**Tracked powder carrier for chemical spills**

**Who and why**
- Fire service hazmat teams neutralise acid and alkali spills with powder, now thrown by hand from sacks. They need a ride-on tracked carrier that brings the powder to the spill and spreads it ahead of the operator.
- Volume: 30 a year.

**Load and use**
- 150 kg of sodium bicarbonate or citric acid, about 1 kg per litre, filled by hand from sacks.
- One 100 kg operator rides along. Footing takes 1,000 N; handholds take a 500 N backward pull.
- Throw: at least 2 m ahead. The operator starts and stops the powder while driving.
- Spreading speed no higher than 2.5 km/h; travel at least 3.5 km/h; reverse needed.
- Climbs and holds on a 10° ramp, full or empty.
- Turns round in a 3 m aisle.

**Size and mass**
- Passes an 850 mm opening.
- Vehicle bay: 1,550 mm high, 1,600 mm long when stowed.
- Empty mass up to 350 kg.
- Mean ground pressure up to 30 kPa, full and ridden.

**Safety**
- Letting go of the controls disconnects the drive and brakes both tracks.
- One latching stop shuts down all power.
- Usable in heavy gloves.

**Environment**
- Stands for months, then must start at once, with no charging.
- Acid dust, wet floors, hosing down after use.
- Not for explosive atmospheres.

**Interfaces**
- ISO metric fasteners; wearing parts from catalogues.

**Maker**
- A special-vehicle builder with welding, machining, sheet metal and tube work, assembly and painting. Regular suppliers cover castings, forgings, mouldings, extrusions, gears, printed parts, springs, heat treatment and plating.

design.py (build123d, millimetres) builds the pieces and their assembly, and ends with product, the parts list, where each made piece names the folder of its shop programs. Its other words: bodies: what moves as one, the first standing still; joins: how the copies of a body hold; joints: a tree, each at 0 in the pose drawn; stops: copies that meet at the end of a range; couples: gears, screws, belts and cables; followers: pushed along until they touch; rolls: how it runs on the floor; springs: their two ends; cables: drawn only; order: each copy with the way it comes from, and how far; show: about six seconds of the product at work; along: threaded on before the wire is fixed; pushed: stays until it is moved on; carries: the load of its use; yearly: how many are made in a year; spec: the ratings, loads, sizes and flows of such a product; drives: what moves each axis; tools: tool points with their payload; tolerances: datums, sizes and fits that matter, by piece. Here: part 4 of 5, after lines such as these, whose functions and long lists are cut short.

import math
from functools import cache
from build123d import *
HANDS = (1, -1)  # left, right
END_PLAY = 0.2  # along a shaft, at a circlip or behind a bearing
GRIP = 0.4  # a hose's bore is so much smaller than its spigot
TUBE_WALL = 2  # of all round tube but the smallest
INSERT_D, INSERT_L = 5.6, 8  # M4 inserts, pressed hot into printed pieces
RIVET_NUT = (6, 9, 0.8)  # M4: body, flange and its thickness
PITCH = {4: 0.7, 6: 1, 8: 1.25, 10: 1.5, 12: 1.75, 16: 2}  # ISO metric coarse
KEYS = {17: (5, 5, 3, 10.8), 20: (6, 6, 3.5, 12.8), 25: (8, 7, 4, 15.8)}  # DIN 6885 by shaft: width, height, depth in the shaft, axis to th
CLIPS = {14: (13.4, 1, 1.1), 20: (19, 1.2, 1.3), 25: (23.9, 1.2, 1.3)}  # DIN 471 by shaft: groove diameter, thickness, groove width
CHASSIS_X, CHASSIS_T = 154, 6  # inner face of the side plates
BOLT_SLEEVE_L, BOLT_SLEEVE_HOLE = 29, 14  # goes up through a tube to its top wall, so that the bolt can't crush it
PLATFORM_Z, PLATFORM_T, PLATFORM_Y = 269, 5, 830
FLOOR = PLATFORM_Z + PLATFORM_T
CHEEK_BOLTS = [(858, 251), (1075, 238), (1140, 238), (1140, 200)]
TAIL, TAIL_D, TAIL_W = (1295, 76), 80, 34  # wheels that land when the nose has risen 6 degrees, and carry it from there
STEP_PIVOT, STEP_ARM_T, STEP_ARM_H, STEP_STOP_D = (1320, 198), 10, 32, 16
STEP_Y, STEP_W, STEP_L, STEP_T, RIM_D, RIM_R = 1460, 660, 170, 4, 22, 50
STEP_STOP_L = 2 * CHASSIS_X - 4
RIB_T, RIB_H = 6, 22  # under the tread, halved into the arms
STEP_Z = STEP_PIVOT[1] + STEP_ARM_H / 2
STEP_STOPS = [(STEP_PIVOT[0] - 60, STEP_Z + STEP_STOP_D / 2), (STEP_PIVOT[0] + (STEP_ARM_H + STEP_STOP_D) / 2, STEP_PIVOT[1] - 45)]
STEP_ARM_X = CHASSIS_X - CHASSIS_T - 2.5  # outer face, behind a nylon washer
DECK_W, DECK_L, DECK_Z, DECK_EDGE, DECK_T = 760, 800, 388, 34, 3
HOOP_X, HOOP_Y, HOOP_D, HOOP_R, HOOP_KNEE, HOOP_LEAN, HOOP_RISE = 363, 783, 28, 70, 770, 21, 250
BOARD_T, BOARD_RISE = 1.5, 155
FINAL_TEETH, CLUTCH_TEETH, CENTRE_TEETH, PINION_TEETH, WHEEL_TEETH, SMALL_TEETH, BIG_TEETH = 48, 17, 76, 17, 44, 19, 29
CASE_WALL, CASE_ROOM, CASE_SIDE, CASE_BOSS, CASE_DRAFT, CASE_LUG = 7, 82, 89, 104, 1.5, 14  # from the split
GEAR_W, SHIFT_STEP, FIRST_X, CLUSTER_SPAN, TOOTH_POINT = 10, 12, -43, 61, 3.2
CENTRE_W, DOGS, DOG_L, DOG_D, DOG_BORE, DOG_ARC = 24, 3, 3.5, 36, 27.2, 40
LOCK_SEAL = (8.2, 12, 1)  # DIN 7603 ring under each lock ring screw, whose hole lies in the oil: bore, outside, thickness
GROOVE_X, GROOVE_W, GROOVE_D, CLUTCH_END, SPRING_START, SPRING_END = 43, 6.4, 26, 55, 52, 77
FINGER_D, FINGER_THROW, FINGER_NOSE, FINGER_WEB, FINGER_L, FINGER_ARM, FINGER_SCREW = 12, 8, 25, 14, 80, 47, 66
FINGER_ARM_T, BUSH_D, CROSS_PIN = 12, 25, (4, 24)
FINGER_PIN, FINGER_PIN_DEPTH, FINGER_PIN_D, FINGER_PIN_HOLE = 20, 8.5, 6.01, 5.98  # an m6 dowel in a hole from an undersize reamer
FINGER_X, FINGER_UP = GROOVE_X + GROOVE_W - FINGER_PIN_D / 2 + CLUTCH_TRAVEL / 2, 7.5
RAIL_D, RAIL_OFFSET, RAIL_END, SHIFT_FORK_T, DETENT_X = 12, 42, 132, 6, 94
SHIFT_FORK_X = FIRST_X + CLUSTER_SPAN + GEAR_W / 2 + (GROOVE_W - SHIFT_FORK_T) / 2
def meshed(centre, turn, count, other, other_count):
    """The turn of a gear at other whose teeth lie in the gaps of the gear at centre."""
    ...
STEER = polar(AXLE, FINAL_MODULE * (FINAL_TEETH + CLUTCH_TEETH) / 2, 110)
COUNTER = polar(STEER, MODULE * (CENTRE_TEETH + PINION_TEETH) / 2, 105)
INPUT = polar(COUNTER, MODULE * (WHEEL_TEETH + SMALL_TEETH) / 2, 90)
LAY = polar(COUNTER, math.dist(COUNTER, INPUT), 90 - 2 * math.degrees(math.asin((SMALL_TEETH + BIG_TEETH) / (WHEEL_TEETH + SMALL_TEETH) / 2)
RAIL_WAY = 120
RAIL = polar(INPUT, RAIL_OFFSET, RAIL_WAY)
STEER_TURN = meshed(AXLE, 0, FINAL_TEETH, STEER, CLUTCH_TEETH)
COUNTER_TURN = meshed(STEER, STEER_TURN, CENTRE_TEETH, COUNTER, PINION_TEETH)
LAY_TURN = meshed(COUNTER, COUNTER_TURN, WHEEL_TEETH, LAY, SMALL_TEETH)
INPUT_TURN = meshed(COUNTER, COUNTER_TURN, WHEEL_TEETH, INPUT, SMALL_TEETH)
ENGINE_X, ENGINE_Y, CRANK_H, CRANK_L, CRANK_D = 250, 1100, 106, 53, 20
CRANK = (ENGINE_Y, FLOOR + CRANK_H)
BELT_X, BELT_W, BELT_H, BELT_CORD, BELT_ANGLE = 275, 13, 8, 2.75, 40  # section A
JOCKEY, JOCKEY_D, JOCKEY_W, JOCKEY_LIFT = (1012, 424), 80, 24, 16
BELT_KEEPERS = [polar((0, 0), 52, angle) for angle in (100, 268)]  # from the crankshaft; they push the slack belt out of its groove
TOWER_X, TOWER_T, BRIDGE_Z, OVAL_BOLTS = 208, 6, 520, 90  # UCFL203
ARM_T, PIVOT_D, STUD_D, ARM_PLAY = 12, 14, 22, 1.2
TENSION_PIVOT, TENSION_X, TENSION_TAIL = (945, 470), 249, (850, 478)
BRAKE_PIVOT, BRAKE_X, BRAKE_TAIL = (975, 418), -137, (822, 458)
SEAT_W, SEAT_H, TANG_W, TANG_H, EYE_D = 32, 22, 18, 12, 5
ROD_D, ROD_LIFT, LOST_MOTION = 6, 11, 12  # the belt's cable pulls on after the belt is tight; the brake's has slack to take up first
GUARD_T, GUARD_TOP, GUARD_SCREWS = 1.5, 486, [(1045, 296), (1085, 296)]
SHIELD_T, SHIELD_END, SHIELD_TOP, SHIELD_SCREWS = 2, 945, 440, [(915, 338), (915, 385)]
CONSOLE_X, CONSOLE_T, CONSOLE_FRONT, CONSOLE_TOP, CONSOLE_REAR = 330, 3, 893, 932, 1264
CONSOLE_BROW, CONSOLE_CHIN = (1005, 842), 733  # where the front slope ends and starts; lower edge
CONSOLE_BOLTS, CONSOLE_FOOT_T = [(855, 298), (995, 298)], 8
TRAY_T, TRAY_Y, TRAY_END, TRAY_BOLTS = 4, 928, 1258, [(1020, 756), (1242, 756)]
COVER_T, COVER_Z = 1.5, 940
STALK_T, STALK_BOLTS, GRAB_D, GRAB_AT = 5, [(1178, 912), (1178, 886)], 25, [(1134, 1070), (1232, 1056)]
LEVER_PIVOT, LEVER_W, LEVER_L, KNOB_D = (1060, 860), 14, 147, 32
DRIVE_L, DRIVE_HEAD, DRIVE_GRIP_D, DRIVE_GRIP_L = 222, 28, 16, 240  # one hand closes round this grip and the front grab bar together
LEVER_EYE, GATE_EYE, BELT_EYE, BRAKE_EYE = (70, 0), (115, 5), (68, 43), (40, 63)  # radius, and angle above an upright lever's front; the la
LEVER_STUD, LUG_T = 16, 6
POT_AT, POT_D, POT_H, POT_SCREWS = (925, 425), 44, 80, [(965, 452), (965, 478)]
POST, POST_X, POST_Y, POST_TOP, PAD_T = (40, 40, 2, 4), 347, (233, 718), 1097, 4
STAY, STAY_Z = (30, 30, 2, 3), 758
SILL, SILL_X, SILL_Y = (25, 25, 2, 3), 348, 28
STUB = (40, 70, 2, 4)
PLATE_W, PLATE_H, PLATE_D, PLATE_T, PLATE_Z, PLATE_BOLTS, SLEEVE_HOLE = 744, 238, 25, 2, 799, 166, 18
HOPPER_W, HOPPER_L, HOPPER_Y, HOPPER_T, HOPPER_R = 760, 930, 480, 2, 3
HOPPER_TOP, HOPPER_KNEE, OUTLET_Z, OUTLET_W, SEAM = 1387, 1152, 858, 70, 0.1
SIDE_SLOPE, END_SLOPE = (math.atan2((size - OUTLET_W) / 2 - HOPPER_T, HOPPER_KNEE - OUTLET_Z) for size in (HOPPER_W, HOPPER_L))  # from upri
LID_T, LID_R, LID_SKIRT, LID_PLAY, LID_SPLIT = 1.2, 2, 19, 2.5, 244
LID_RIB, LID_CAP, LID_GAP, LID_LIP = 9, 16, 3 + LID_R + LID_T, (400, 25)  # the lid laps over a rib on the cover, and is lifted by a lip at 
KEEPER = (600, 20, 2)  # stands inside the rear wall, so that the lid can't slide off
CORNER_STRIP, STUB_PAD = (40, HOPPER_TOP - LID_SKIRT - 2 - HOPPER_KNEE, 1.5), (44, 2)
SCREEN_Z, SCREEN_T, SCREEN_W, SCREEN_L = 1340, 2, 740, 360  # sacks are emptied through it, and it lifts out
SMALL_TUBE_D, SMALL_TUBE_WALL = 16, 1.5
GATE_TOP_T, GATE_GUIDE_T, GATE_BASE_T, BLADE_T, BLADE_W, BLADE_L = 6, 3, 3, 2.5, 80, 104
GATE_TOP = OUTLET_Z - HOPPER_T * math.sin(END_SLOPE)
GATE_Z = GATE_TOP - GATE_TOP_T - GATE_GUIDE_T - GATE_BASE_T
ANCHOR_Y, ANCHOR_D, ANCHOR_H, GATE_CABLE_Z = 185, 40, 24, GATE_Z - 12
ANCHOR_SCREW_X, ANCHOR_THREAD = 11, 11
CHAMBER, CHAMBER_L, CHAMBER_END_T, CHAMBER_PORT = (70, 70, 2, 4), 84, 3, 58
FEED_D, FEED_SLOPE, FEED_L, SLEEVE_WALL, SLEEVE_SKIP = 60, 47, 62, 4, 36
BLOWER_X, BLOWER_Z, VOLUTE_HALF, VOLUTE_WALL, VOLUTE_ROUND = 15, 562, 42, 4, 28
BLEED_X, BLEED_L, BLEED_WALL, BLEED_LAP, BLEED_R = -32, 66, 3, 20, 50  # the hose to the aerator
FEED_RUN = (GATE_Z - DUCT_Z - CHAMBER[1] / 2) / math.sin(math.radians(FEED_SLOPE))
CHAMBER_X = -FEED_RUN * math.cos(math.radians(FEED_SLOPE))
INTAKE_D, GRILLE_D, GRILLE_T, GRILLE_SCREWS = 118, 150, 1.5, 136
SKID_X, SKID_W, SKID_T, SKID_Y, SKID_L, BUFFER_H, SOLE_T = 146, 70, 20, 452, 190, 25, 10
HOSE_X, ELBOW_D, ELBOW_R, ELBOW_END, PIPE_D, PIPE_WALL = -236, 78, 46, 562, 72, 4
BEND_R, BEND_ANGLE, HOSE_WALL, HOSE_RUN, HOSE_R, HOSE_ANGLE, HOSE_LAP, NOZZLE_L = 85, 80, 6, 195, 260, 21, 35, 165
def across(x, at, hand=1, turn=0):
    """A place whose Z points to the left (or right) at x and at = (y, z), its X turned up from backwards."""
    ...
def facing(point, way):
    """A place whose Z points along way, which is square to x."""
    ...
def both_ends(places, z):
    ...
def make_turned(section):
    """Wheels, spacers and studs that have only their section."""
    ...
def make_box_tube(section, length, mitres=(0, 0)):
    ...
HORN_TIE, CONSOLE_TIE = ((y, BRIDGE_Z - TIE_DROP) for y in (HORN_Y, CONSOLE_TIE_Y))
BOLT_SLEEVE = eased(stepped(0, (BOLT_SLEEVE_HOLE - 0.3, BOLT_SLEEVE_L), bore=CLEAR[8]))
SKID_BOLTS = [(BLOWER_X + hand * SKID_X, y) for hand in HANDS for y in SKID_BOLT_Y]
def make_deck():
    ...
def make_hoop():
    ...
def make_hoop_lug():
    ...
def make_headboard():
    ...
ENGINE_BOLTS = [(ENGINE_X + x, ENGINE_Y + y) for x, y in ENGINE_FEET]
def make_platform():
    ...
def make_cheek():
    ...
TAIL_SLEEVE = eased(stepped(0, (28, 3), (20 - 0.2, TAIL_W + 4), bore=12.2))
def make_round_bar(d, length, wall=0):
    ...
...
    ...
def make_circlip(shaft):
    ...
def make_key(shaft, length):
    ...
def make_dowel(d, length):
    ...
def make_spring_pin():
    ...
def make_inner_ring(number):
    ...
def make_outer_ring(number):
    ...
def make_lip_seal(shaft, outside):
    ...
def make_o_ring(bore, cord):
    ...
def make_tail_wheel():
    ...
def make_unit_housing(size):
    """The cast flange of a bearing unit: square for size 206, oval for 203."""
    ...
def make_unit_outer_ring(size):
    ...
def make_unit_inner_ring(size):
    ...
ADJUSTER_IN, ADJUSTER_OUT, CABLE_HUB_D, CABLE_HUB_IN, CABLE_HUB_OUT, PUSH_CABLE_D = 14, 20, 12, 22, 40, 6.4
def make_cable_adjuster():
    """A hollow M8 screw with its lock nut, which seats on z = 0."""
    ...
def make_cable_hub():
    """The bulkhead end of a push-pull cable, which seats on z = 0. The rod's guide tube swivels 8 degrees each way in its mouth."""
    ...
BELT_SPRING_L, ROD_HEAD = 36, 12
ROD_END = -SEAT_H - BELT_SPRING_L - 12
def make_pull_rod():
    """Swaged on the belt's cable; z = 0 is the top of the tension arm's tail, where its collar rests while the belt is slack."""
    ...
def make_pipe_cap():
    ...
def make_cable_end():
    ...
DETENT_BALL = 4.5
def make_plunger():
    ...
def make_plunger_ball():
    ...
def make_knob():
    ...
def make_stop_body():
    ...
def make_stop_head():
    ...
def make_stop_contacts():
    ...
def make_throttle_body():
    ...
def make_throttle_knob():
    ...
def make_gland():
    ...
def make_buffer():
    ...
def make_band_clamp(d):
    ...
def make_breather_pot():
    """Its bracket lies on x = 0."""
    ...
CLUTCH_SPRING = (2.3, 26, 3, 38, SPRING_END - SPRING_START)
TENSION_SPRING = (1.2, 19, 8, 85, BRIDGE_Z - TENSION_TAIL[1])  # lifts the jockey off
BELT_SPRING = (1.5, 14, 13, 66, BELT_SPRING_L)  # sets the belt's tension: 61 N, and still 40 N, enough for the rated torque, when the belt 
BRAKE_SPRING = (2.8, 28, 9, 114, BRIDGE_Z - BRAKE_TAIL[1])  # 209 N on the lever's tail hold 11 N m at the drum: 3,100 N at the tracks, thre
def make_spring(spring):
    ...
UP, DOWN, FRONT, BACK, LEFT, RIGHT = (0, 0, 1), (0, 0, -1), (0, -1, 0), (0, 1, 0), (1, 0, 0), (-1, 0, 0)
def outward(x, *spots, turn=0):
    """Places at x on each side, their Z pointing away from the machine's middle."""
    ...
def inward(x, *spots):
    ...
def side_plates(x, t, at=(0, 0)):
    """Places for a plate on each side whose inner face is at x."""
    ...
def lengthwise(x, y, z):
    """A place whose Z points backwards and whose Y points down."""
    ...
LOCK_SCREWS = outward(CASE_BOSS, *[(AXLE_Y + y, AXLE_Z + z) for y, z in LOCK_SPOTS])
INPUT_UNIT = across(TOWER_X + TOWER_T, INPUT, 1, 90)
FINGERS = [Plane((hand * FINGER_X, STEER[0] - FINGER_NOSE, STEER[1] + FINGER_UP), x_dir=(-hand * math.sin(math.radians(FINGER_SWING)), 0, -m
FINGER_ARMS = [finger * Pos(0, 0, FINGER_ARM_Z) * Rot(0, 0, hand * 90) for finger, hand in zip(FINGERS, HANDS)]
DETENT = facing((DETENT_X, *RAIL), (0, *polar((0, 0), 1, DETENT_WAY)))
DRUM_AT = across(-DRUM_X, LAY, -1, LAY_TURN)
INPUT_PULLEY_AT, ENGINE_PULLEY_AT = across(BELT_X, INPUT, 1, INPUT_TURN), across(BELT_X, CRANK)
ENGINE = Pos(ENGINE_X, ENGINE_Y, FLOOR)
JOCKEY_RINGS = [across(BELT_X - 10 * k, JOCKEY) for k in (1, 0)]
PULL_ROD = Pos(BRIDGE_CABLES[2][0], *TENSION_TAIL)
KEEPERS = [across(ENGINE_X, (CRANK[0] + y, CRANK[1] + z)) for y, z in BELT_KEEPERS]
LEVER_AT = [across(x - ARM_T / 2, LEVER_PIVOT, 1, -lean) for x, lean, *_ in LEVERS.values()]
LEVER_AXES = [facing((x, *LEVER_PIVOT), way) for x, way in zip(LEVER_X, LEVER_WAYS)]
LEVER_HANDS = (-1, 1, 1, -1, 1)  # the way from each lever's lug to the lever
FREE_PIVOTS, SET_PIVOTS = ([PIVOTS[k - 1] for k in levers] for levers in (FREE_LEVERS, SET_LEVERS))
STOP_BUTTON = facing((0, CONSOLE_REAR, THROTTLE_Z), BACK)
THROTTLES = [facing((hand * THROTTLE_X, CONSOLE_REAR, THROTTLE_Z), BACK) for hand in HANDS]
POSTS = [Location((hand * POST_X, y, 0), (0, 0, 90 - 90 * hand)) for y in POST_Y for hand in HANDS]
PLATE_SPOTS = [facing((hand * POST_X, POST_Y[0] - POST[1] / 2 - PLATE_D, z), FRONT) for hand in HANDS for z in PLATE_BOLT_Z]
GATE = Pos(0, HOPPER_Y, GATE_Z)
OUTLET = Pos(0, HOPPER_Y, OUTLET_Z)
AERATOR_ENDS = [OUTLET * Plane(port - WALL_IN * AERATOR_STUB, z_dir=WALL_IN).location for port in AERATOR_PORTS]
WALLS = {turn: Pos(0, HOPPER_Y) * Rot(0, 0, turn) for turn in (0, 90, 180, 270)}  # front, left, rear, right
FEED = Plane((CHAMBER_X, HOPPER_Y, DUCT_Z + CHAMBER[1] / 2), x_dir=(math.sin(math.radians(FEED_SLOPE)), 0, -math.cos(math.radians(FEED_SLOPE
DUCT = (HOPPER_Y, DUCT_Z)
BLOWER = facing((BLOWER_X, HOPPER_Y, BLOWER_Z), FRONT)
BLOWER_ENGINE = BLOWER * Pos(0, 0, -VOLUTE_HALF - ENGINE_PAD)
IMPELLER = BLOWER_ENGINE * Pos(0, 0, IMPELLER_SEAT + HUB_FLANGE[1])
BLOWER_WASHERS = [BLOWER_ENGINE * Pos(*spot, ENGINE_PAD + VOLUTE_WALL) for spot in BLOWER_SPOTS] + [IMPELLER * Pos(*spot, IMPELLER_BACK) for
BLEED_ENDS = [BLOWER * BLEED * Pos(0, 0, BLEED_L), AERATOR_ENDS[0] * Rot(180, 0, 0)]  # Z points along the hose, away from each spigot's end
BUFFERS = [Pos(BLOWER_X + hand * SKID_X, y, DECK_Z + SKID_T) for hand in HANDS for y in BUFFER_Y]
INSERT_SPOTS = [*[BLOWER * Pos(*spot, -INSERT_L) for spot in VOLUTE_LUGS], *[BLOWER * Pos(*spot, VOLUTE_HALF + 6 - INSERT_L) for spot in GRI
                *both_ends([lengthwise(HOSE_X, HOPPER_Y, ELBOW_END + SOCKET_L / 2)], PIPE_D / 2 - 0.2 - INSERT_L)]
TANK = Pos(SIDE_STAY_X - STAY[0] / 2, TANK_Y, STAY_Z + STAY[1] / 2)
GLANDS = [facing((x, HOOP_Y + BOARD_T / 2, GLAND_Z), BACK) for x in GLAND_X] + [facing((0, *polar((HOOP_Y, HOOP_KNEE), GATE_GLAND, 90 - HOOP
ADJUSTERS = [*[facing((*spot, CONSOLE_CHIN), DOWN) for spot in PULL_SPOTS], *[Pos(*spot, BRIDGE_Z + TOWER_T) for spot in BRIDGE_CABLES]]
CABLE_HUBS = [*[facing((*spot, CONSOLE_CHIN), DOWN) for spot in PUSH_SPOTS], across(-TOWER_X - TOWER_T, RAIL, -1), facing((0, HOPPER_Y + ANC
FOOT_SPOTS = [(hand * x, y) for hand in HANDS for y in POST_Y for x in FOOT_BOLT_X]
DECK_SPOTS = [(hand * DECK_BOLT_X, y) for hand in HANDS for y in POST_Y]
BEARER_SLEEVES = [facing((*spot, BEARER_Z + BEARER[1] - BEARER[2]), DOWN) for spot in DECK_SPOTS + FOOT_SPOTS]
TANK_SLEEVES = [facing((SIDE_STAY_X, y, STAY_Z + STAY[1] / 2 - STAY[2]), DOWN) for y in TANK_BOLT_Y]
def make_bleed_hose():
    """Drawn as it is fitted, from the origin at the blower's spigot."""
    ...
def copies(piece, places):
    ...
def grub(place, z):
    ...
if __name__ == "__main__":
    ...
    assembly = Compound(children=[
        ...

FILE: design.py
        across(0, STEER) * make_turned(STEERING_SHAFT),  # Steering shaft-1
        across(0, STEER, 1, STEER_TURN) * make_centre_gear(),  # Centre gear-1
        *copies(make_clutch_pinion(), outward(0, STEER, turn=STEER_TURN)),  # Clutch pinion
        *copies(make_lock_ring(), outward(0, STEER, turn=STEER_TURN + 180 / DOGS)),  # Lock ring
        *copies(make_ring(*LOCK_SEAL), LOCK_SCREWS),  # Lock ring seal
        *copies(make_socket_screw(8, 30), [screw * Pos(0, 0, LOCK_SEAL[2]) for screw in LOCK_SCREWS]),  # Lock ring screw
        *copies(make_spring(CLUTCH_SPRING), outward(SPRING_START, STEER)),  # Clutch spring
        *copies(make_turned(SPRING_SEAT), outward(SPRING_END, STEER)),  # Spring seat
        across(0, COUNTER, 1, COUNTER_TURN) * make_countershaft(),  # Countershaft-1
        across(-PINION_HALF, COUNTER, -1, COUNTER_TURN) * make_counter_wheel(),  # Counter wheel-1
        across(COUNTER_KEY[1], COUNTER, 1, COUNTER_TURN) * make_key(20, COUNTER_KEY[2]),  # Counter wheel key-1
        across(WHEEL_END, COUNTER, -1) * make_circlip(20),  # Counter circlip-1
        across(0, LAY, 1, LAY_TURN) * make_layshaft(),  # Layshaft-1
        across(0, LAY, 1, LAY_TURN) * make_lay_pinion(),  # Lay pinion-1
        across(LAY_SHOULDER, LAY, -1, meshed(INPUT, INPUT_TURN, SMALL_TEETH, LAY, BIG_TEETH)) * make_lay_wheel(),  # Lay wheel-1
        across(0, INPUT, 1, INPUT_TURN) * make_input_shaft(),  # Input shaft-1
        across(FIRST_X, INPUT, 1, INPUT_TURN) * make_cluster(),  # Sliding gear-1

        across(FIRST_X, INPUT, 1, INPUT_TURN) * make_sliding_pinion(),  # Sliding pinion-1
        across(0, RAIL) * make_shift_rail(),  # Shift rail-1
        across(SHIFT_FORK_X, INPUT, 1, RAIL_WAY) * make_shift_fork(),  # Shift fork-1
        across(-CASE_BOSS, RAIL) * make_lip_seal(RAIL_D, RAIL_SEAL[0]),  # Rail seal-1
        across(CASE_BOSS, RAIL) * make_rail_cap(),  # Rail cap-1
        across(-RAIL_END, RAIL, -1) * make_cable_end(),  # Shift cable end-1
        DETENT * Pos(0, 0, RAIL_D / 2 + 0.4) * make_plunger(),  # Detent plunger-1
        DETENT * Pos(0, 0, RAIL_D / 2 - NOTCH_DEPTH + DETENT_BALL / 2 + 0.2) * make_plunger_ball(),  # Detent ball-1
        *copies(make_finger(), FINGERS),  # Steering finger
        *copies(make_finger_arm(), FINGER_ARMS),  # Finger arm
        *copies(make_dowel(FINGER_PIN_D, FINGER_PIN), [finger * Pos(FINGER_THROW, 0, FINGER_PIN_DEPTH - FINGER_PIN) for finger in FINGERS]),  # Finger pin
        *copies(make_spring_pin(), [finger * Location((CROSS_PIN[1] / 2, 0, CROSS_PIN_Z), (0, 90, 0)) for finger in FINGERS]),  # Finger cross pin
        *copies(make_turned(FINGER_BUSH), FINGERS),  # Finger bush
        *copies(make_o_ring(9, 1.5), [finger * Pos(0, 0, JOURNAL_RING_Z) for finger in FINGERS]),  # Finger O-ring
        *copies(make_o_ring(21, 2), [finger * Pos(0, 0, BUSH_RING_Z) for finger in FINGERS]),  # Bush O-ring
        *copies(make_set_screw(35), outward(FINGER_X + BUSH_D / 2 - 3 + 35, FINGER_KEEPER)),  # Finger screw
        *copies(make_thin_nut(6), outward(CASE_SIDE, FINGER_KEEPER)),  # Finger nut
        DRUM_AT * make_keyed_wheel(DRUM, KEYS[17][0], KEYS[17][3], GRUB_Z["drum"]),  # Brake drum-1
        across(DRUM_KEY[1], LAY, 1, LAY_TURN) * make_key(17, DRUM_KEY[2]),  # Drum key-1

        Pos(0, 0, PLATFORM_Z) * make_platform(),  # Platform-1
        *copies(make_cheek(), side_plates(CHASSIS_X - CHASSIS_T, CHASSIS_T)),  # Cheek
        *copies(make_hex_bolt(10, 30), outward(CHASSIS_X + CHASSIS_T, *CHEEK_BOLTS)),  # Cheek bolt
        *copies(make_lock_nut(10), inward(CHASSIS_X - CHASSIS_T, *CHEEK_BOLTS)),  # Cheek nut
        *copies(make_round_bar(STEP_STOP_D, STEP_STOP_L), [across(0, at) for at in STEP_STOPS]),  # Step stop
        *copies(make_tower(), side_plates(TOWER_X, TOWER_T)),  # Tower
        Pos(0, 0, BRIDGE_Z) * make_bridge(),  # Bridge-1
        *copies(make_bridge_tab(), side_plates(CHASSIS_X - TOWER_T, TOWER_T, HORN_TIE) + side_plates(CONSOLE_IN - TOWER_T, TOWER_T, CONSOLE_TIE)),  # Bridge tab
        *copies(make_hex_bolt(8, 16), outward(CHASSIS_X + CHASSIS_T + WASHERS[8][2], HORN_TIE)),  # Horn bolt
        *copies(make_ring(*WASHERS[8]), outward(CHASSIS_X + CHASSIS_T, HORN_TIE)),  # Horn washer
        across(TOWER_X + TOWER_T, TENSION_PIVOT) * make_turned(TENSION_STUD),  # Tension stud-1
        across(-TOWER_X, BRAKE_PIVOT) * make_turned(BRAKE_STUD),  # Brake stud-1
        *copies(make_console_foot(), side_plates(CONSOLE_IN - CONSOLE_FOOT_T, CONSOLE_FOOT_T)),  # Console foot
        *copies(make_step_arm(), side_plates(STEP_ARM_X - STEP_ARM_T, STEP_ARM_T, STEP_PIVOT)),  # Step arm
        *copies(make_step_rim(), [Location((0, STEP_Y, STEP_Z - RIM_D / 2), (0, 0, turn)) for turn in (0, 180)]),  # Step rim
        Pos(0, STEP_Y, STEP_Z) * make_step_tread(),  # Step tread-1
        facing((0, STEP_Y + RIB_T / 2, STEP_Z), FRONT) * make_step_rib(),  # Step rib-1
        *copies(make_ring(*WASHERS[12]), outward(STEP_ARM_X, STEP_PIVOT) + inward(STEP_ARM_X - STEP_ARM_T, STEP_PIVOT)),  # Step friction washer
        *copies(make_hex_bolt(12, 40), outward(CHASSIS_X, STEP_PIVOT)),  # Step bolt
        *copies(make_lock_nut(12), inward(STEP_ARM_X - STEP_ARM_T - 2.5, STEP_PIVOT)),  # Step nut
        *copies(make_turned(TAIL_SLEEVE), inward(CHASSIS_X - CHASSIS_T, TAIL)),  # Tail sleeve
        *copies(make_tail_wheel(), inward(CHASSIS_X - CHASSIS_T - TAIL_W / 2 - 3.5, TAIL)),  # Tail wheel
        *copies(make_hex_bolt(12, 65), outward(CHASSIS_X, TAIL)),  # Tail bolt
        *copies(make_ring(*WASHERS[12]), inward(CHASSIS_X - CHASSIS_T - TAIL_W - 4, TAIL)),  # Tail washer
        *copies(make_lock_nut(12), inward(CHASSIS_X - CHASSIS_T - TAIL_W - 4 - WASHERS[12][2], TAIL)),  # Tail nut

        ENGINE * make_engine(),  # Engine-1
        ENGINE * make_engine_covers(),  # Engine covers-1
        ENGINE * make_engine_tank(),  # Engine tank-1
        across(ENGINE_X, CRANK) * make_crankshaft(),  # Crankshaft-1
        *copies(make_ring(*WASHERS[8]), [facing((*spot, PLATFORM_Z), DOWN) for spot in ENGINE_BOLTS]),  # Engine washer
        *copies(make_hex_bolt(8, 35), [facing((*spot, PLATFORM_Z - WASHERS[8][2]), DOWN) for spot in ENGINE_BOLTS]),  # Engine bolt
        *copies(make_lock_nut(8), [Pos(*spot, FLOOR + 15) for spot in ENGINE_BOLTS]),  # Engine nut
        ENGINE_PULLEY_AT * make_keyed_wheel(ENGINE_PULLEY, *ENGINE_KEYWAY, GRUB_Z["engine"]),  # Engine pulley-1
        ENGINE_PULLEY_AT * Pos(CRANK_D / 2 - 2.5 - (17 / 2 - KEYS[17][2]), 0, ENGINE_PULLEY_END - 21) * make_key(17, 40),  # Engine key-1
        ENGINE_PULLEY_AT * Pos(0, 0, ENGINE_PULLEY_END) * make_ring(8.4, 30, 2.5),  # Crank washer-1
        ENGINE_PULLEY_AT * Pos(0, 0, ENGINE_PULLEY_END + 2.5) * make_hex_bolt(8, 20),  # Crank bolt-1
        INPUT_PULLEY_AT * make_keyed_wheel(INPUT_PULLEY, KEYS[17][0], KEYS[17][3], GRUB_Z["input"], PULLEY_HOLES),  # Input pulley-1
        across(INPUT_KEY[0], INPUT, 1, INPUT_TURN) * make_key(17, INPUT_KEY[1]),  # Input key-1
        *copies(make_set_screw(10), [grub(ENGINE_PULLEY_AT, GRUB_Z["engine"]) * Pos(0, 0, CRANK_D / 2 + 10), grub(INPUT_PULLEY_AT, GRUB_Z["input"]) * Pos(0, 0, 18.5), grub(DRUM_AT, GRUB_Z["drum"]) * Pos(0, 0, 18.5)]),  # Hub screw
        across(BELT_X, (0, 0)) * make_belt(),  # Belt-1
        *copies(make_socket_screw(8, 50), [keeper * Pos(0, 0, 50 - 12) for keeper in KEEPERS]),  # Belt keeper
        *copies(make_thin_nut(8), KEEPERS),  # Keeper nut
        INPUT_UNIT * make_unit_housing(203),  # Input unit housing-1
        INPUT_UNIT * make_unit_outer_ring(203),  # Input unit outer ring-1
        INPUT_UNIT * make_unit_inner_ring(203),  # Input unit inner ring-1
        *copies(make_hex_bolt(10, 35), [across(TOWER_X + TOWER_T + 12, (INPUT[0], INPUT[1] + k * OVAL_BOLTS / 2)) for k in HANDS]),  # Input unit bolt
        *copies(make_lock_nut(10), [across(TOWER_X, (INPUT[0], INPUT[1] + k * OVAL_BOLTS / 2), -1) for k in HANDS]),  # Input unit nut
        across(TENSION_X, TENSION_PIVOT) * make_tension_arm(),  # Tension arm-1
        across(BELT_X, JOCKEY, -1) * make_turned(JOCKEY_ROLLER),  # Jockey roller-1
        *copies(make_inner_ring(6201), JOCKEY_RINGS),  # Jockey bearing inner
        *copies(make_outer_ring(6201), JOCKEY_RINGS),  # Jockey bearing outer
        *copies(make_ring(12.2, 18, 4), [across(x, JOCKEY) for x in (BELT_X - 14, BELT_X + 10)]),  # Jockey spacer
        across(BELT_X + 14, JOCKEY) * make_socket_screw(12, 40),  # Jockey screw-1
        PULL_ROD * make_spring(TENSION_SPRING),  # Tension spring-1
        PULL_ROD * make_pull_rod(),  # Pull rod-1
        PULL_ROD * Pos(0, 0, -SEAT_H - BELT_SPRING_L) * make_spring(BELT_SPRING),  # Belt spring-1
        PULL_ROD * Pos(0, 0, -SEAT_H - BELT_SPRING_L - 1.6) * make_ring(6.4, 15, 1.6),  # Rod washer-1
        PULL_ROD * Location((0, 0, -SEAT_H - BELT_SPRING_L - 1.6), (180, 0, 0)) * make_lock_nut(6),  # Rod nut-1
        across(BRAKE_X, BRAKE_PIVOT) * make_brake_lever(),  # Brake lever-1
        across(BRAKE_X, BRAKE_PIVOT) * make_brake_lining(),  # Brake lining-1
        Pos(BRIDGE_CABLES[3][0], *BRAKE_TAIL) * make_spring(BRAKE_SPRING),  # Brake spring-1
        *copies(make_circlip(PIVOT_D), [pivot * Pos(0, 0, ARM_T + ARM_PLAY) for pivot in (*FREE_PIVOTS, across(TENSION_X, TENSION_PIVOT), across(BRAKE_X, BRAKE_PIVOT))]),  # Pivot circlip
        across(CONSOLE_IN, (0, 0)) * make_belt_guard(),  # Belt guard-1
        *copies(make_button_screw(6, 10), [across(CONSOLE_IN + GUARD_T, spot) for spot in GUARD_SCREWS]),  # Guard screw
        across(CONSOLE_IN - SHIELD_T, (0, 0)) * make_pulley_guard(),  # Pulley guard-1
        *copies(make_button_screw(6, 16), [across(CONSOLE_X, spot) for spot in SHIELD_SCREWS]),  # Pulley guard screw
        *copies(make_lock_nut(6), [across(CONSOLE_IN - SHIELD_T, spot, -1) for spot in SHIELD_SCREWS]),  # Pulley guard nut

        across(CONSOLE_IN, (0, 0)) * make_console_side(1),  # Left console side-1
        across(-CONSOLE_IN, (0, 0)) * make_console_side(-1),  # Right console side-1
        *copies(make_hex_bolt(8, 12), outward(CONSOLE_X, *CONSOLE_BOLTS, CONSOLE_TIE)),  # Console bolt
        Pos(0, 0, CONSOLE_CHIN) * make_lever_tray(),  # Lever tray-1
        *copies(make_hex_bolt(8, 20), outward(CONSOLE_X, *TRAY_BOLTS)),  # Tray bolt
        *copies(make_lock_nut(8), inward(CONSOLE_IN - TRAY_T, *TRAY_BOLTS)),  # Tray nut
        *copies(make_lever_lug(), [across(x - hand * (ARM_T / 2 + LEVER_STUD + LUG_T / 2) - LUG_T / 2, LEVER_PIVOT) for x, hand in zip(LEVER_X, LEVER_HANDS)]),  # Lever lug
        *copies(make_turned(LEVER_PIN), [pivot * Pos(0, 0, -LEVER_STUD) for pivot in FREE_PIVOTS]),  # Lever stud
        *copies(make_turned(FRICTION_STUD), [pivot * Pos(0, 0, -LEVER_STUD) for pivot in SET_PIVOTS]),  # Friction stud
        LEVER_AT[0] * make_lever(GATE_EYE),  # Gate lever-1
        *copies(make_lever(), [LEVER_AT[k] for k in (1, 3, 4)]),  # Lever
        LEVER_AT[2] * make_drive_lever(),  # Drive lever-1
        LEVER_AT[2] * Pos(0, DRIVE_L, ARM_T / 2) * make_turned(DRIVE_GRIP),  # Drive grip-1
        LEVER_AXES[2] * Pos(0, 0, DRIVE_L + DRIVE_GRIP_D / 2 + 6) * make_set_screw(6),  # Grip screw-1
        *copies(make_ring(*WASHERS[14]), [pivot * Pos(0, 0, ARM_T) for pivot in SET_PIVOTS]),  # Lever friction washer
        *copies(make_ring(8.4, 30, 2.5), [pivot * Pos(0, 0, ARM_T + 2.5) for pivot in SET_PIVOTS]),  # Lever washer
        *copies(make_hex_bolt(8, 50), [pivot * Pos(0, 0, ARM_T + 5) for pivot in SET_PIVOTS]),  # Lever bolt
        *copies(make_lock_nut(8), [pivot * Rot(180, 0, 0) * Pos(0, 0, LEVER_STUD + LUG_T) for pivot in SET_PIVOTS]),  # Lever nut
        LEVER_AXES[0] * Pos(0, 0, LEVER_L) * make_knob(),  # Gate knob-1
        *copies(make_knob(), [LEVER_AXES[k] * Pos(0, 0, LEVER_L) for k in (1, 3, 4)]),  # Knob
        *copies(make_cable_adjuster(), ADJUSTERS),  # Cable adjuster
        *copies(make_cable_hub(), CABLE_HUBS),  # Cable hub
        *copies(make_thin_nut(12), [hub * Pos(0, 0, -t - 6) for hub, t in zip(CABLE_HUBS, (TRAY_T, TRAY_T, TOWER_T))]),  # Cable hub nut
        Pos(0, 0, COVER_Z - COVER_T) * make_console_cover(),  # Console cover-1
        *copies(make_stalk(), side_plates(CONSOLE_X, STALK_T)),  # Stalk
        *copies(make_round_bar(GRAB_D, 2 * CONSOLE_X, TUBE_WALL), [across(0, at) for at in GRAB_AT]),  # Grab bar
        *copies(make_button_screw(8, 20), outward(CONSOLE_X + STALK_T, *STALK_BOLTS)),  # Stalk screw
        *copies(make_weld_nut(), inward(CONSOLE_IN - COVER_T, *STALK_BOLTS)),  # Stalk nut
        STOP_BUTTON * make_stop_body(),  # Stop button body-1
        STOP_BUTTON * make_stop_head(),  # Stop button head-1
        STOP_BUTTON * Pos(0, 0, -COVER_T - 6) * make_ring(22, 29, 6),  # Stop button nut-1
        STOP_BUTTON * make_stop_contacts(),  # Stop button contacts-1
        *copies(make_throttle_body(), THROTTLES),  # Throttle body
        *copies(make_throttle_knob(), THROTTLES),  # Throttle knob
        *copies(make_thin_nut(10), [throttle * Pos(0, 0, -COVER_T - 5) for throttle in THROTTLES]),  # Throttle nut
        Pos(CONSOLE_X, *POT_AT) * make_breather_pot(),  # Breather pot-1
        *copies(make_button_screw(6, 16), [across(CONSOLE_X + 3, spot) for spot in POT_SCREWS]),  # Pot screw
        *copies(make_lock_nut(6), [across(CONSOLE_IN, spot, -1) for spot in POT_SCREWS]),  # Pot nut

        Pos(0, DECK_L / 2, DECK_Z - DECK_T) * make_deck(),  # Deck-1
        Pos(0, HOOP_Y, DECK_Z) * make_hoop(),  # Hoop-1
        across(HOOP_X - PAD_T / 2, (HOOP_Y + HOOP_D / 2, 698)) * make_hoop_lug(),  # Hoop lug-1
        facing((0, HOOP_Y + BOARD_T / 2, DECK_Z), FRONT) * make_headboard(),  # Headboard-1
        *copies(make_gland(), GLANDS),  # Cable gland
        *copies(make_thin_nut(12), [gland * Pos(0, 0, -BOARD_T - 6) for gland in GLANDS]),  # Gland nut
        *copies(make_button_screw(8, 45), [Pos(*spot, DECK_Z) for spot in DECK_SPOTS]),  # Deck screw
        *copies(make_hex_bolt(8, 50), [Pos(*spot, POST_FOOT) for spot in FOOT_SPOTS]),  # Foot bolt
        *copies(make_turned(BOLT_SLEEVE), BEARER_SLEEVES + TANK_SLEEVES),  # Bolt sleeve
        *copies(make_lock_nut(8), [sleeve * Pos(0, 0, BOLT_SLEEVE_L) for sleeve in BEARER_SLEEVES]),  # Bearer nut

        *copies(make_post_foot(), [post * Pos(0, 0, DECK_Z) for post in POSTS]),  # Post foot
        *copies(make_front_post(), [Pos(hand * POST_X, POST_Y[0], POST_FOOT) for hand in HANDS]),  # Front post
        *copies(make_box_tube(POST, POST_TOP - POST_FOOT), [post * Pos(0, 0, POST_FOOT) for post in POSTS[2:]]),  # Rear post
        *copies(make_post_cap(), [post * Pos(7, 0, POST_TOP) for post in POSTS]),  # Post cap
        *copies(make_box_tube(STUB, STUB_L, (0, STUB_MITRE)), [post * Pos(STUB_X - POST_X, 0, POST_TOP + PAD_T) for post in POSTS]),  # Hopper stub
        lengthwise(SIDE_STAY_X, POST_Y[0] + POST[1] / 2, STAY_Z) * make_tank_stay(),  # Tank stay-1
        lengthwise(-SIDE_STAY_X, POST_Y[0] + POST[1] / 2, STAY_Z) * make_box_tube(STAY, SIDE_STAY_L),  # Side stay-1
        *copies(make_box_tube(STAY, CROSS_STAY_L), [across(-CROSS_STAY_L / 2, (y, STAY_Z)) for y in POST_Y]),  # Cross stay
        across(-SILL_X, (SILL_Y, DECK_Z + SILL[1] / 2)) * make_front_sill(),  # Front sill-1
        *copies(make_box_tube(SILL, SIDE_SILL_L, (-45, 0)), [lengthwise(hand * SILL_X, SILL_Y, DECK_Z + SILL[1] / 2) * Rot(0, 0, 90 - 90 * hand) for hand in HANDS]),  # Side sill
        across(-REAR_SILL_L / 2, (POST_Y[1] + (POST[1] + SILL[0]) / 2, DECK_Z + SILL[1] / 2)) * make_box_tube(SILL, REAR_SILL_L),  # Rear sill-1
        *copies(make_hopper_panel(HOPPER_W, END_SLOPE, SIDE_SLOPE), [WALLS[turn] * lengthwise(0, -HOPPER_L / 2, HOPPER_TOP) for turn in (0, 180)]),  # Hopper end
        WALLS[90] * lengthwise(0, -HOPPER_W / 2, HOPPER_TOP) * make_hopper_panel(HOPPER_L, SIDE_SLOPE, END_SLOPE),  # Hopper side-1
        WALLS[270] * lengthwise(0, -HOPPER_W / 2, HOPPER_TOP) * make_hopper_panel(HOPPER_L, SIDE_SLOPE, END_SLOPE, True),  # Right hopper side-1
        *copies(make_corner_strip(), [WALLS[turn] * facing((hand * (HOPPER_W - CORNER_STRIP[0]) / 2, -HOPPER_L / 2, HOPPER_KNEE), FRONT) for turn in (0, 180) for hand in HANDS]),  # Corner strip
        *copies(make_stub_pad(), [place for y in POST_Y for place in side_plates(HOPPER_W / 2, STUB_PAD[1], (y, HOPPER_KNEE))]),  # Stub pad
        Location((0, LID_SPLIT - LID_GAP - COVER_L / 2, HOPPER_TOP), (0, 0, 180)) * make_hopper_cover(),  # Hopper cover-1
        Pos(0, LID_SPLIT + LID_GAP + LID_L / 2, HOPPER_TOP) * make_lid(),  # Lid-1
        lengthwise(0, HOPPER_Y + HOPPER_L / 2 - HOPPER_T - LID_PLAY - KEEPER[2], HOPPER_TOP) * make_lid_keeper(),  # Lid keeper-1
        Pos(0, HOPPER_Y, SCREEN_Z) * make_lump_screen(),  # Lump screen-1
        *copies(make_round_bar(SMALL_TUBE_D, SCREEN_BAR_L, SMALL_TUBE_WALL), [across(0, (HOPPER_Y + k * SCREEN_BAR_Y, SCREEN_Z - SMALL_TUBE_D / 2)) for k in HANDS]),  # Screen bar
        OUTLET * make_aerator(),  # Aerator-1
        AERATOR_ENDS[1] * make_pipe_cap(),  # Aerator cap-1
        Pos(BLEED_ENDS[0].position) * make_bleed_hose(),  # Bleed hose-1
        *copies(make_band_clamp(SMALL_TUBE_D + 2 * BLEED_WALL), [end * Pos(0, 0, -BLEED_LAP / 2 + 2) for end in BLEED_ENDS]),  # Bleed clamp
        facing((0, POST_Y[0] - POST[1] / 2 - PLATE_D + PLATE_T, PLATE_Z), FRONT) * make_front_plate(),  # Front plate-1
        *copies(make_turned(PLATE_SPACER), [spot * Pos(0, 0, -PLATE_D) for spot in PLATE_SPOTS]),  # Plate spacer
        *copies(make_hex_bolt(10, 75), [spot * Rot(180, 0, 0) * Pos(0, 0, PLATE_D + POST[1]) for spot in PLATE_SPOTS]),  # Plate bolt
        *copies(make_ring(*WASHERS[10]), PLATE_SPOTS),  # Plate washer
        *copies(make_dome_nut(), [spot * Pos(0, 0, 2) for spot in PLATE_SPOTS]),  # Plate nut

        GATE * Pos(0, 0, GATE_BASE_T + GATE_GUIDE_T) * make_gate_flange(),  # Gate flange-1
        GATE * Pos(0, 0, GATE_BASE_T) * make_gate_guide(),  # Gate guide-1
        GATE * Pos(0, 0, GATE_BASE_T + 0.1) * make_gate_blade(),  # Gate blade-1
        GATE * make_gate_base(),  # Gate base-1
        GATE * Pos(0, -GATE_FRONT, GATE_TOP - GATE_Z) * make_gate_wiper(),  # Gate wiper-1
        *copies(make_hex_bolt(6, 12), [GATE * facing((*spot, 0), DOWN) for spot in GATE_SPOTS]),  # Gate bolt
        GATE * Pos(0, ANCHOR_Y) * make_cable_anchor(),  # Cable anchor-1
        *copies(make_button_screw(6, 12), [GATE * Pos(k * ANCHOR_SCREW_X, ANCHOR_Y, GATE_BASE_T) for k in HANDS]),  # Anchor screw
        *copies(make_feed_spigot(), [FEED, FEED * Pos(0, 0, FEED_RUN) * Rot(0, 180, 0)]),  # Feed spigot
        FEED * Pos(0, 0, SLEEVE_SKIP) * make_ring(FEED_D - GRIP, FEED_D + 2 * SLEEVE_WALL, FEED_RUN - 2 * SLEEVE_SKIP),  # Feed hose-1
        *copies(make_band_clamp(FEED_D + 2 * SLEEVE_WALL), [FEED * Pos(0, 0, z) for z in (FEED_L - 12, FEED_RUN - FEED_L + 12)]),  # Feed clamp

        across(CHAMBER_X - CHAMBER_L / 2, DUCT) * make_chamber(),  # Eductor chamber-1
        *copies(make_chamber_end(), [across(INLET_X, DUCT, -1), across(OUTLET_X, DUCT)]),  # Chamber end
        across(INLET_X, DUCT, -1) * make_turned(AIR_NOZZLE),  # Air nozzle-1
        across(OUTLET_X, DUCT, -1) * make_diffuser(),  # Diffuser-1

        *copies(make_skid(), [Pos(BLOWER_X + hand * SKID_X, SKID_Y, DECK_Z) for hand in HANDS]),  # Skid
        *copies(make_button_screw(8, 35), [Pos(*spot, DECK_Z + SKID_T) for spot in SKID_BOLTS]),  # Skid screw
        *copies(make_lock_nut(8), [facing((*spot, DECK_Z - DECK_T), DOWN) for spot in SKID_BOLTS]),  # Skid nut
        *copies(make_buffer(), BUFFERS),  # Rubber buffer
        *copies(make_lock_nut(6), [buffer * Pos(0, 0, BUFFER_H + SOLE_T) for buffer in BUFFERS]),  # Buffer nut
        BLOWER * make_volute(1),  # Front volute-1
        BLOWER * make_volute(-1),  # Rear volute-1
        *copies(make_ring(4, INSERT_D, INSERT_L), INSERT_SPOTS),  # Threaded insert
        *copies(make_button_screw(4, 20), [BLOWER * Pos(*spot, VOLUTE_LUG_H) for spot in VOLUTE_LUGS]),  # Volute screw
        BLOWER * Pos(0, 0, VOLUTE_HALF + 6) * make_grille(),  # Grille-1
        *copies(make_button_screw(4, 10), [BLOWER * Pos(*spot, VOLUTE_HALF + 6 + GRILLE_T) for spot in GRILLE_SPOTS]),  # Grille screw
        BLOWER_ENGINE * make_blower_engine(),  # Blower engine-1
        BLOWER_ENGINE * make_blower_starter(),  # Blower starter-1
        BLOWER_ENGINE * make_blower_filter(),  # Blower air filter-1
        BLOWER_ENGINE * make_blower_crank(),  # Blower crankshaft-1
        *copies(make_ring(6.4, 18, 1.6), BLOWER_WASHERS),  # Blower washer
        *copies(make_button_screw(6, 20), [washer * Pos(0, 0, 1.6) for washer in BLOWER_WASHERS]),  # Blower screw
        BLOWER_ENGINE * Pos(0, 0, IMPELLER_SEAT) * make_impeller_hub(),  # Impeller hub-1
        IMPELLER * make_impeller(),  # Impeller-1
        BLOWER_ENGINE * Pos(0, 0, IMPELLER_SEAT + IMPELLER_HUB / 2) * make_key(17, 20),  # Impeller key-1
        BLOWER_ENGINE * Pos(0, 0, IMPELLER_SEAT + IMPELLER_HUB) * make_ring(10.5, 30, 2.5),  # Impeller washer-1
        BLOWER_ENGINE * Pos(0, 0, IMPELLER_SEAT + IMPELLER_HUB + 2.5) * make_lock_nut(10),  # Impeller nut-1
        TANK * make_fuel_tank(),  # Fuel tank-1
        TANK * TANK_NECK * Pos(0, 0, 78) * make_fuel_cap(),  # Fuel cap-1
        *copies(make_button_screw(8, 50), [Pos(SIDE_STAY_X, y, STAY_Z + STAY[1] / 2 + 6) for y in TANK_BOLT_Y]),  # Tank screw
        *copies(make_lock_nut(8), [sleeve * Pos(0, 0, BOLT_SLEEVE_L) for sleeve in TANK_SLEEVES]),  # Tank nut
        Pos(HOSE_X, *DUCT) * make_elbow(),  # Elbow-1
        *copies(make_button_screw(4, 10), both_ends([lengthwise(OUTLET_X - ELBOW_SCREW_Z, *DUCT)], ELBOW_D / 2)),  # Elbow screw
        Pos(HOSE_X, HOPPER_Y, ELBOW_END) * make_bend(),  # Discharge bend-1
        *copies(make_button_screw(4, 16), both_ends([lengthwise(HOSE_X, HOPPER_Y, ELBOW_END + SOCKET_L / 2)], COLLAR_D / 2)),  # Bend screw
        Pos(HOSE_X, *BEND_END) * make_hose(),  # Discharge hose-1
        *copies(make_band_clamp(PIPE_D + 2 * HOSE_WALL), [end * Pos(0, 0, HOSE_LAP / 2) * Rot(0, 0, 90) for end in (heading(BEND_END, HOSE_WAY), heading(NOZZLE_AT, NOZZLE_WAY))]),  # Hose clamp
        Pos(HOSE_X, *NOZZLE_AT) * make_nozzle(),  # Nozzle-1
        *copies(make_rivet_nut(), [Pos(x, SILL_Y, SILL_TOP) for x in NOZZLE_SCREW_X]),  # Rivet nut
        *copies(make_button_screw(4, 25), [Pos(x, SILL_Y, SILL_TOP + NOZZLE_FOOT_T) for x in NOZZLE_SCREW_X]),  # Nozzle screw
    ])


# The product
RED, SLATE, BLACK, ORANGE, SILVER, CREAM = "#cc3620 paint", "#4c5663 paint", "#24262a paint", "#e2612e paint", "#b4b9c2 paint", "#e6e2c8 plastic"
S235, S355, STAINLESS, GEAR_STEEL, SHAFT_STEEL, BAR_STEEL = "mild steel S235", "structural steel S355", "stainless steel 304", "case-hardening steel 16MnCr5", "alloy steel 42CrMo4", "free-cutting steel 11SMnPb30"
ENGINE_NAME = "small petrol engine 163 cc, 3.6 kW at 3600 rpm, shaft 20 mm, with magneto, recoil start and tank"
BLOWER_ENGINE_NAME = "two-stroke petrol engine 60 cc, 2.2 kW at 7000 rpm, flange mounted, with magneto that limits it to 7500 rpm, recoil start and shielded silencer"
AXLE_UNIT_NAME, INPUT_UNIT_NAME = "flanged bearing unit UCF206, shaft 30, bolts 83 apart", "oval flanged bearing unit UCFL203, shaft 17, bolts 90 apart"
STOP_NAME = "emergency stop button 22 mm, 40 mm head, twist release, 2 NO"
IDLER_BEARING_NAME = "sealed ball bearing 6204-2RS, 20 x 47 x 14"
THROTTLE_NAME = "push-pull throttle control with friction lock, M10 panel fitting"


def one(name, *numbers):
    return [f"{name}-{k}" for k in numbers or (1,)]


def each(name, count):
    return one(name, *range(1, count + 1))


def single(*names):
    return [f"{name}-1" for name in names]


def share(name, k, count=2):
    """The copies that belong to the k-th wheel or side, where each has count of them."""
    return one(name, *range(count * (k - 1) + 1, count * k + 1))


def made(material, finish, *names, **more):
    return {name: {"folder": name.lower().replace(" ", "_"), "material": material, "finish": finish, **more} for name in names}


def standard(size, *names, finish="zinc steel"):
    return {name: {"bought": size, "finish": finish} for name in names}


def unit(name, sold_as, material, finish, grams, **more):
    return {name: {"bought": sold_as, "material": material, "finish": finish, "grams": grams, **more}}


def thread(male, d, start, end, pitch=None, at=(0, 0)):
    return {"male": male, "d": d, "pitch": pitch or PITCH[d], "from": [*at, start], "to": [*at, end]}


PIECES = {
    **made(S235, BLACK, "Chassis plate", "Cross tube", "Deck bearer", "Fork slider", "Fork arm", "Fork nut", "Cheek", "Step stop", "Tower", "Bridge", "Tension stud", "Brake stud", "Console foot",
           "Step rim", "Step rib", "Tension arm", "Brake lever", "Belt guard", "Pulley guard", "Lever tray", "Lever lug", "Lever stud", "Friction stud", "Lever", "Gate lever", "Drive lever", "Bridge tab"),
    **made(S235, SLATE, "Track frame", "Fork guide", "Thrust plate", "Bulkhead", "Platform", "Front plate"),
    **made(S235, RED, "Deck", "Hoop", "Hoop lug", "Headboard", "Left console side", "Right console side", "Stalk", "Grab bar"),
    **made(S235, SILVER, "Console cover"),
    **made(S235, "zinc steel", "Sprocket washer"),
    **made(S355, BLACK, "Sprocket", "Sprocket hub", "Step arm", "Step tread", "Belly plate"),
    **made(S355, "steel", "Shift rail", "Shift fork", "Finger arm"),
    **made("steel C45", BLACK, "Roller", "Idler"),
    **made("steel C45", "steel", "Roller axle", "Idler axle"),
    **made(BAR_STEEL, "zinc steel", "Roller spacer", "Idler spacer", "Case spacer", "Tail sleeve"),
    **made(BAR_STEEL, "steel", "Axle spacer", "Spring seat"),
    **made("aluminium A356", "aluminium", "Left case", "Right case"),
    **made("aluminium 6061-T6", "aluminium", "Rail cap", "Jockey roller", "Drive grip"),
    **made("phosphor bronze", "bronze", "Finger bush"),
    **made(SHAFT_STEEL, "steel", "Axle", "Steering shaft", "Input shaft", "Layshaft", "Steering finger"),
    **made(GEAR_STEEL, "steel", "Final gear", "Centre gear", "Clutch pinion", "Countershaft", "Counter wheel", "Lay pinion", "Lay wheel", "Sliding gear", "Sliding pinion", "Lock ring"),
    **made("cast iron", "blackened steel", "Engine pulley", "Input pulley", "Brake drum"),
    **made("spring steel", "steel", "Clutch spring", "Tension spring", "Belt spring", "Brake spring"),
    **made(STAINLESS, STAINLESS, "Post foot", "Front post", "Rear post", "Post cap", "Hopper stub", "Tank stay", "Side stay", "Cross stay", "Front sill", "Side sill", "Hopper end", "Hopper side", "Hopper cover", "Lid",
           "Lump screen", "Lid keeper", "Gate flange", "Gate guide", "Gate blade", "Gate base", "Cable anchor", "Grille", "Plate spacer", "Bolt sleeve",
           "Right hopper side", "Corner strip", "Stub pad", "Rear sill", "Screen bar", "Aerator", "Impeller hub"),
    **made("stainless steel 316", "stainless steel 316", "Feed spigot", "Eductor chamber", "Chamber end", "Air nozzle", "Diffuser"),
    **made("acetal (POM)", CREAM, "Skid"),
    **made("PA12", ORANGE, "Front volute", "Rear volute"),
    **made("PA12", "#3c3f48 plastic", "Impeller"),
    **made("PA12, conductive grade", "#3c3f48 plastic", "Elbow", "Discharge bend", "Nozzle"),

    **standard("ISO4017 M16x130", "Tension screw"), **standard("ISO4035 M16", "Jam nut", "Tension lock nut"), **standard("ISO4035 M8", "Keeper nut"), **standard("ISO4035 M10", "Throttle nut"), **standard("ISO4035 M6", "Finger nut"),
    **standard("GLAND M12", "Cable gland", finish="black plastic"), **standard("ISO4035 M12x1.5", "Gland nut", "Cable hub nut"),
    **standard("ISO4017 M12x65", "Tail bolt"), **standard("ISO4017 M10x40", "Flange bolt"), **standard("ISO4017 M10x90", "Tie bolt"), **standard("ISO4017 M8x16", "Horn bolt"),
    **standard("ISO4762 M8x30", "Lock ring screw"), **standard("ISO4762 M8x50", "Belt keeper"), **standard("ISO4026 M6x6", "Grip screw"),
    **standard("ISO4017 M12x25", "Roller bolt", "Idler bolt"), **standard("ISO4017 M12x40", "Step bolt"), **standard("ISO4017 M10x25", "Sprocket bolt"), **standard("ISO4017 M10x30", "Cheek bolt"),
    **standard("ISO4017 M10x35", "Input unit bolt"), **standard("ISO4017 M10x70", "Case bolt"), **standard("ISO4017 M8x35", "Engine bolt"),
    **standard("ISO4017 M8x12", "Console bolt"), **standard("ISO4017 M8x50", "Lever bolt"), **standard("ISO4017 M8x20", "Tray bolt", "Crank bolt"),
    **standard("ISO4762 M8x25", "Case screw"), **standard("ISO4762 M12x40", "Jockey screw"), **standard("ISO4026 M6x35", "Finger screw"), **standard("ISO4026 M6x10", "Hub screw"),
    **standard("ISO7380 M6x10", "Guard screw"), **standard("ISO7380 M6x16", "Pot screw", "Pulley guard screw"), **standard("ISO7380 M8x20", "Stalk screw"),
    **standard("ISO7040 M12", "Step nut", "Tail nut"), **standard("ISO7040 M10", "Flange nut", "Cheek nut", "Input unit nut"), **standard("ISO7040 M8", "Engine nut", "Tray nut", "Lever nut"), **standard("ISO7040 M6", "Pot nut", "Pulley guard nut", "Rod nut"),
    **standard("ISO7089 M12", "Roller washer", "Tail washer"), **standard("ISO7089 M8", "Engine washer", "Horn washer"), **standard("NYLON M12", "Step friction washer", finish="white plastic"), **standard("NYLON M14", "Lever friction washer", finish="white plastic"),
    **standard("ISO2338 8x20", "Case dowel", finish="steel"), **standard("ORING 9x1.5", "Finger O-ring", finish="black rubber"), **standard("ORING 21x2", "Bush O-ring", finish="black rubber"),
    **{name: entry for size, *names in (
        ("ISO4017 M8x50", "Foot bolt"), ("ISO4017 M10x75", "Plate bolt"), ("ISO4017 M6x12", "Gate bolt"), ("ISO7089 M10", "Plate washer"), ("DIN1587 M10", "Plate nut"),
        ("ISO7380 M8x45", "Deck screw"), ("ISO7380 M8x35", "Skid screw"), ("ISO7380 M6x12", "Anchor screw"), ("ISO7380 M6x20", "Blower screw"), ("ISO7380 M8x50", "Tank screw"), ("ISO7380 M4x10", "Elbow screw", "Grille screw"),
        ("ISO7040 M10", "Impeller nut"), ("ISO7040 M8", "Bearer nut", "Skid nut", "Tank nut"), ("ISO7040 M6", "Buffer nut"),
        ("ISO7380 M4x20", "Volute screw"), ("ISO7380 M4x16", "Bend screw"), ("ISO7380 M4x25", "Nozzle screw"),
    ) for name, entry in standard(size, *names, finish="stainless steel").items()},
    **{f"{name} bearing {ring}": {"bought": f"BEARING {number}"} for name, number in (("Wheel", 6204), ("Axle", 6305), ("Shaft", 6203), ("Jockey", 6201)) for ring in ("inner", "outer")},

    **unit("Track", "rubber track 180 x 60 x 35, steel cord and forged cross pieces", "rubber", "#34363c rubber", 16000, flexible=True),
    **unit("Belt", "V-belt A29, 13 x 8, inside length 737, wrapped for clutching", "rubber", "black rubber", 80, flexible=True),
    **unit("Engine", ENGINE_NAME, "cast aluminium", "aluminium", 10900, threads=[{**thread(False, 8, 0, 0), "from": [-16, y, CRANK_H + z], "to": [0, y, CRANK_H + z]} for y, z in BELT_KEEPERS]),
    **unit("Engine covers", ENGINE_NAME, "pressed steel", "black paint", 2100),
    **unit("Engine tank", ENGINE_NAME, "steel", "black paint", 900),
    **unit("Crankshaft", ENGINE_NAME, "forged steel", "steel", 250, threads=[thread(False, 8, CRANK_L - 20, CRANK_L)]),
    **unit("Blower engine", BLOWER_ENGINE_NAME, "cast aluminium", "aluminium", 3300, threads=[thread(False, 6, -14, 0, at=spot) for spot in BLOWER_SPOTS]),
    **unit("Blower starter", BLOWER_ENGINE_NAME, "PA6", "black plastic", 450),
    **unit("Blower air filter", BLOWER_ENGINE_NAME, "PP", "#c9bf9c plastic", 90),
    **unit("Blower crankshaft", BLOWER_ENGINE_NAME, "forged steel", "steel", 120, threads=[thread(True, 10, IMPELLER_SEAT + IMPELLER_HUB - END_PLAY, IMPELLER_SEAT + IMPELLER_HUB + 17)]),
    **unit("Fuel tank", "fuel tank 2 l for small engines, with bushed ears and vented cap", "HDPE", CREAM, 330),
    **unit("Fuel cap", "fuel tank 2 l for small engines, with bushed ears and vented cap", "HDPE", "black plastic", 20),
    **unit("Axle unit housing", AXLE_UNIT_NAME, "cast iron", "black paint", 790),
    **unit("Axle unit outer ring", AXLE_UNIT_NAME, "bearing steel 100Cr6 with rubber seals", "bright steel", 170),
    **unit("Axle unit inner ring", AXLE_UNIT_NAME, "bearing steel 100Cr6", "bright steel", 140),
    **unit("Input unit housing", INPUT_UNIT_NAME, "cast iron", "black paint", 295),
    **unit("Input unit outer ring", INPUT_UNIT_NAME, "bearing steel 100Cr6 with rubber seals", "bright steel", 102),
    **unit("Input unit inner ring", INPUT_UNIT_NAME, "bearing steel 100Cr6", "bright steel", 83),
    **unit("Idler bearing inner", IDLER_BEARING_NAME, "bearing steel 100Cr6", "bright steel", 32),
    **unit("Idler bearing outer", IDLER_BEARING_NAME, "bearing steel 100Cr6 with rubber seals", "bright steel", 74),
    **unit("Tail wheel", "polyamide wheel 80 x 30, plain bore 20, 200 kg", "PA6", "black plastic", 105),
    **{name: entry for piece, size, grams in (("Roller seal", "25 x 47", 14), ("Axle seal", "30 x 42", 9), ("Shaft seal", "17 x 30", 6), ("Rail seal", "12 x 22", 3))
       for name, entry in unit(piece, f"rotary shaft seal {size} x 7, type AS, nbr", "rubber NBR", "black rubber", grams).items()},
    **{name: entry for piece, size, grams in (("Sprocket key", "8 x 7 x 50", 21), ("Final gear key", "8 x 7 x 45", 19), ("Counter wheel key", "6 x 6 x 20", 5), ("Drum key", "5 x 5 x 20", 4), ("Impeller key", "5 x 5 x 20", 4),
                                              ("Engine key", "5 x 5 x 40", 8), ("Input key", "5 x 5 x 25", 5)) for name, entry in unit(piece, f"parallel key DIN 6885 A {size}", "steel C45", "steel", grams).items()},
    **{name: entry for piece, shaft, grams in (("Axle circlip", 25, 1.8), ("Counter circlip", 20, 1.3), ("Pivot circlip", 14, 0.65))
       for name, entry in unit(piece, "shaft circlip DIN 471 {0} x {2}, groove {1} x {3}".format(shaft, *CLIPS[shaft]), "spring steel", "blackened steel", grams, flexible=True).items()},
    **unit("Jockey spacer", "spacer sleeve 12.2 x 18 x 4", "steel", "zinc steel", 4),
    **unit("Finger pin", "hardened dowel pin ISO 8734 A, 6 m6 x 20", "bearing steel 100Cr6", "bright steel", 4.4),
    **unit("Finger cross pin", "slotted spring pin ISO 8752 4 x 24, heavy duty, 11.24 kN", "spring steel", "oiled spring steel", 1.411),
    **unit("Stalk nut", "hexagon weld nut DIN 929 M8", "mild steel S235", SILVER, 5.5, threads=[thread(False, 8, 0, 6.5)]),
    **unit("Rod washer", "washer 6.4 x 15 x 1.6", "steel", "zinc steel", 1.8),
    **unit("Threaded insert", "threaded insert M4 x 8 for pressing in hot, hole 5.6", "brass", "brass", 0.8, threads=[thread(False, 4, 0, INSERT_L)]),
    **unit("Rivet nut", "blind rivet nut M4 with flat head, hole 6, for a 2 wall", STAINLESS, "stainless steel", 1.4, threads=[thread(False, 4, -9, RIVET_NUT[2])]),
    **unit("Lock washer", "wedge-locking washer pair DIN 25201 M10", "steel", "zinc steel", 2),
    **{name: entry for piece in ("Crank washer", "Lever washer") for name, entry in unit(piece, "mudguard washer 8.4 x 30 x 2.5", "steel", "zinc steel", 13).items()},
    **unit("Blower washer", "large washer ISO 7093 M6", STAINLESS, "stainless steel", 2.8),
    **unit("Impeller washer", "large washer ISO 7093 M10", STAINLESS, "stainless steel", 12),
    **unit("Lock ring seal", "flat sealing ring DIN 7603 8 x 12 x 1, copper, for M8", "copper", "copper", 0.54),
    **unit("Oil plug", "screw plug DIN 908 M16 x 1.5, with seal", "steel", "zinc steel", 22, threads=[thread(True, 16, -12, 0, 1.5)]),
    **unit("Breather nipple", "hose fitting M16 x 1.5 for 8 mm hose", "brass", "brass", 30, threads=[thread(True, 16, -10, 0, 1.5)]),
    **unit("Breather pot", "gearbox breather pot 0.1 l with vented cap and bracket", "aluminium", "aluminium", 160),
    **unit("Detent plunger", "ball plunger M8 x 18, socket", "steel", "blackened steel", 5, threads=[thread(True, 8, 0, 18)]),
    **unit("Detent ball", "ball plunger M8 x 18, socket", "bearing steel 100Cr6", "bright steel", 0.4),
    **unit("Cable adjuster", "control cable adjuster M8 with lock nut", "steel", "zinc steel", 9, threads=[thread(True, 8, -ADJUSTER_IN, 0)]),
    **unit("Shift cable end", "push-pull cable end M6", "steel", "zinc steel", 8, threads=[thread(True, 6, -10, 0)]),
    **unit("Cable hub", "bulkhead hub M12 x 1.5 of a push-pull cable, 55 stroke, with 8 degree swivel", "steel", "zinc steel", 32, threads=[thread(True, CABLE_HUB_D, -CABLE_HUB_IN, 0, 1.5)]),
    **unit("Pull rod", "threaded cable end M6 x 80 with collar", "steel", "zinc steel", 22, threads=[thread(True, ROD_D, ROD_END, ROD_END + 25)]),
    **unit("Brake lining", "moulded semi-metallic brake lining 12 x 4, for 3 MPa and 25 m/s", "friction material", "#5a4632 plastic", 4),
    **unit("Gate knob", "ball knob 32 with M6 stud", "bakelite", "#e8cf2a plastic", 26, threads=[thread(True, 6, 2 - KNOB_THREAD, 0)]),
    **unit("Knob", "ball knob 32 with M6 stud", "bakelite", "black plastic", 26, threads=[thread(True, 6, 2 - KNOB_THREAD, 0)]),
    **unit("Stop button body", STOP_NAME, "PA6", "black plastic", 14, threads=[thread(True, 22, -13, -0.5, 1.5)]),
    **unit("Stop button head", STOP_NAME, "PA6", "red plastic", 14),
    **unit("Stop button nut", STOP_NAME, "PA6", "grey plastic", 4, threads=[thread(False, 22, 0, 6, 1.5)]),
    **unit("Stop button contacts", STOP_NAME, "PA6", "grey plastic", 28),
    **unit("Throttle body", THROTTLE_NAME, "steel", "zinc steel", 35, threads=[thread(True, 10, -14, 0)]),
    **unit("Throttle knob", THROTTLE_NAME, "PA6", "black plastic", 15),
    **unit("Rubber buffer", "rubber buffer mount 25 x 25 M6, two studs 18 mm", "rubber on steel", "black rubber", 32, threads=[thread(True, 6, -18, 0), thread(True, 6, BUFFER_H, BUFFER_H + 18)]),
    **unit("Feed hose", "antistatic silicone hose, bore 60", "silicone", "white rubber", 90, flexible=True),
    **unit("Discharge hose", "antistatic rubber hose, bore 72", "rubber EPDM", "#41454f rubber", 480, flexible=True),
    **unit("Feed clamp", "worm-drive hose clamp 50-70", STAINLESS, "stainless steel", 15, flexible=True),
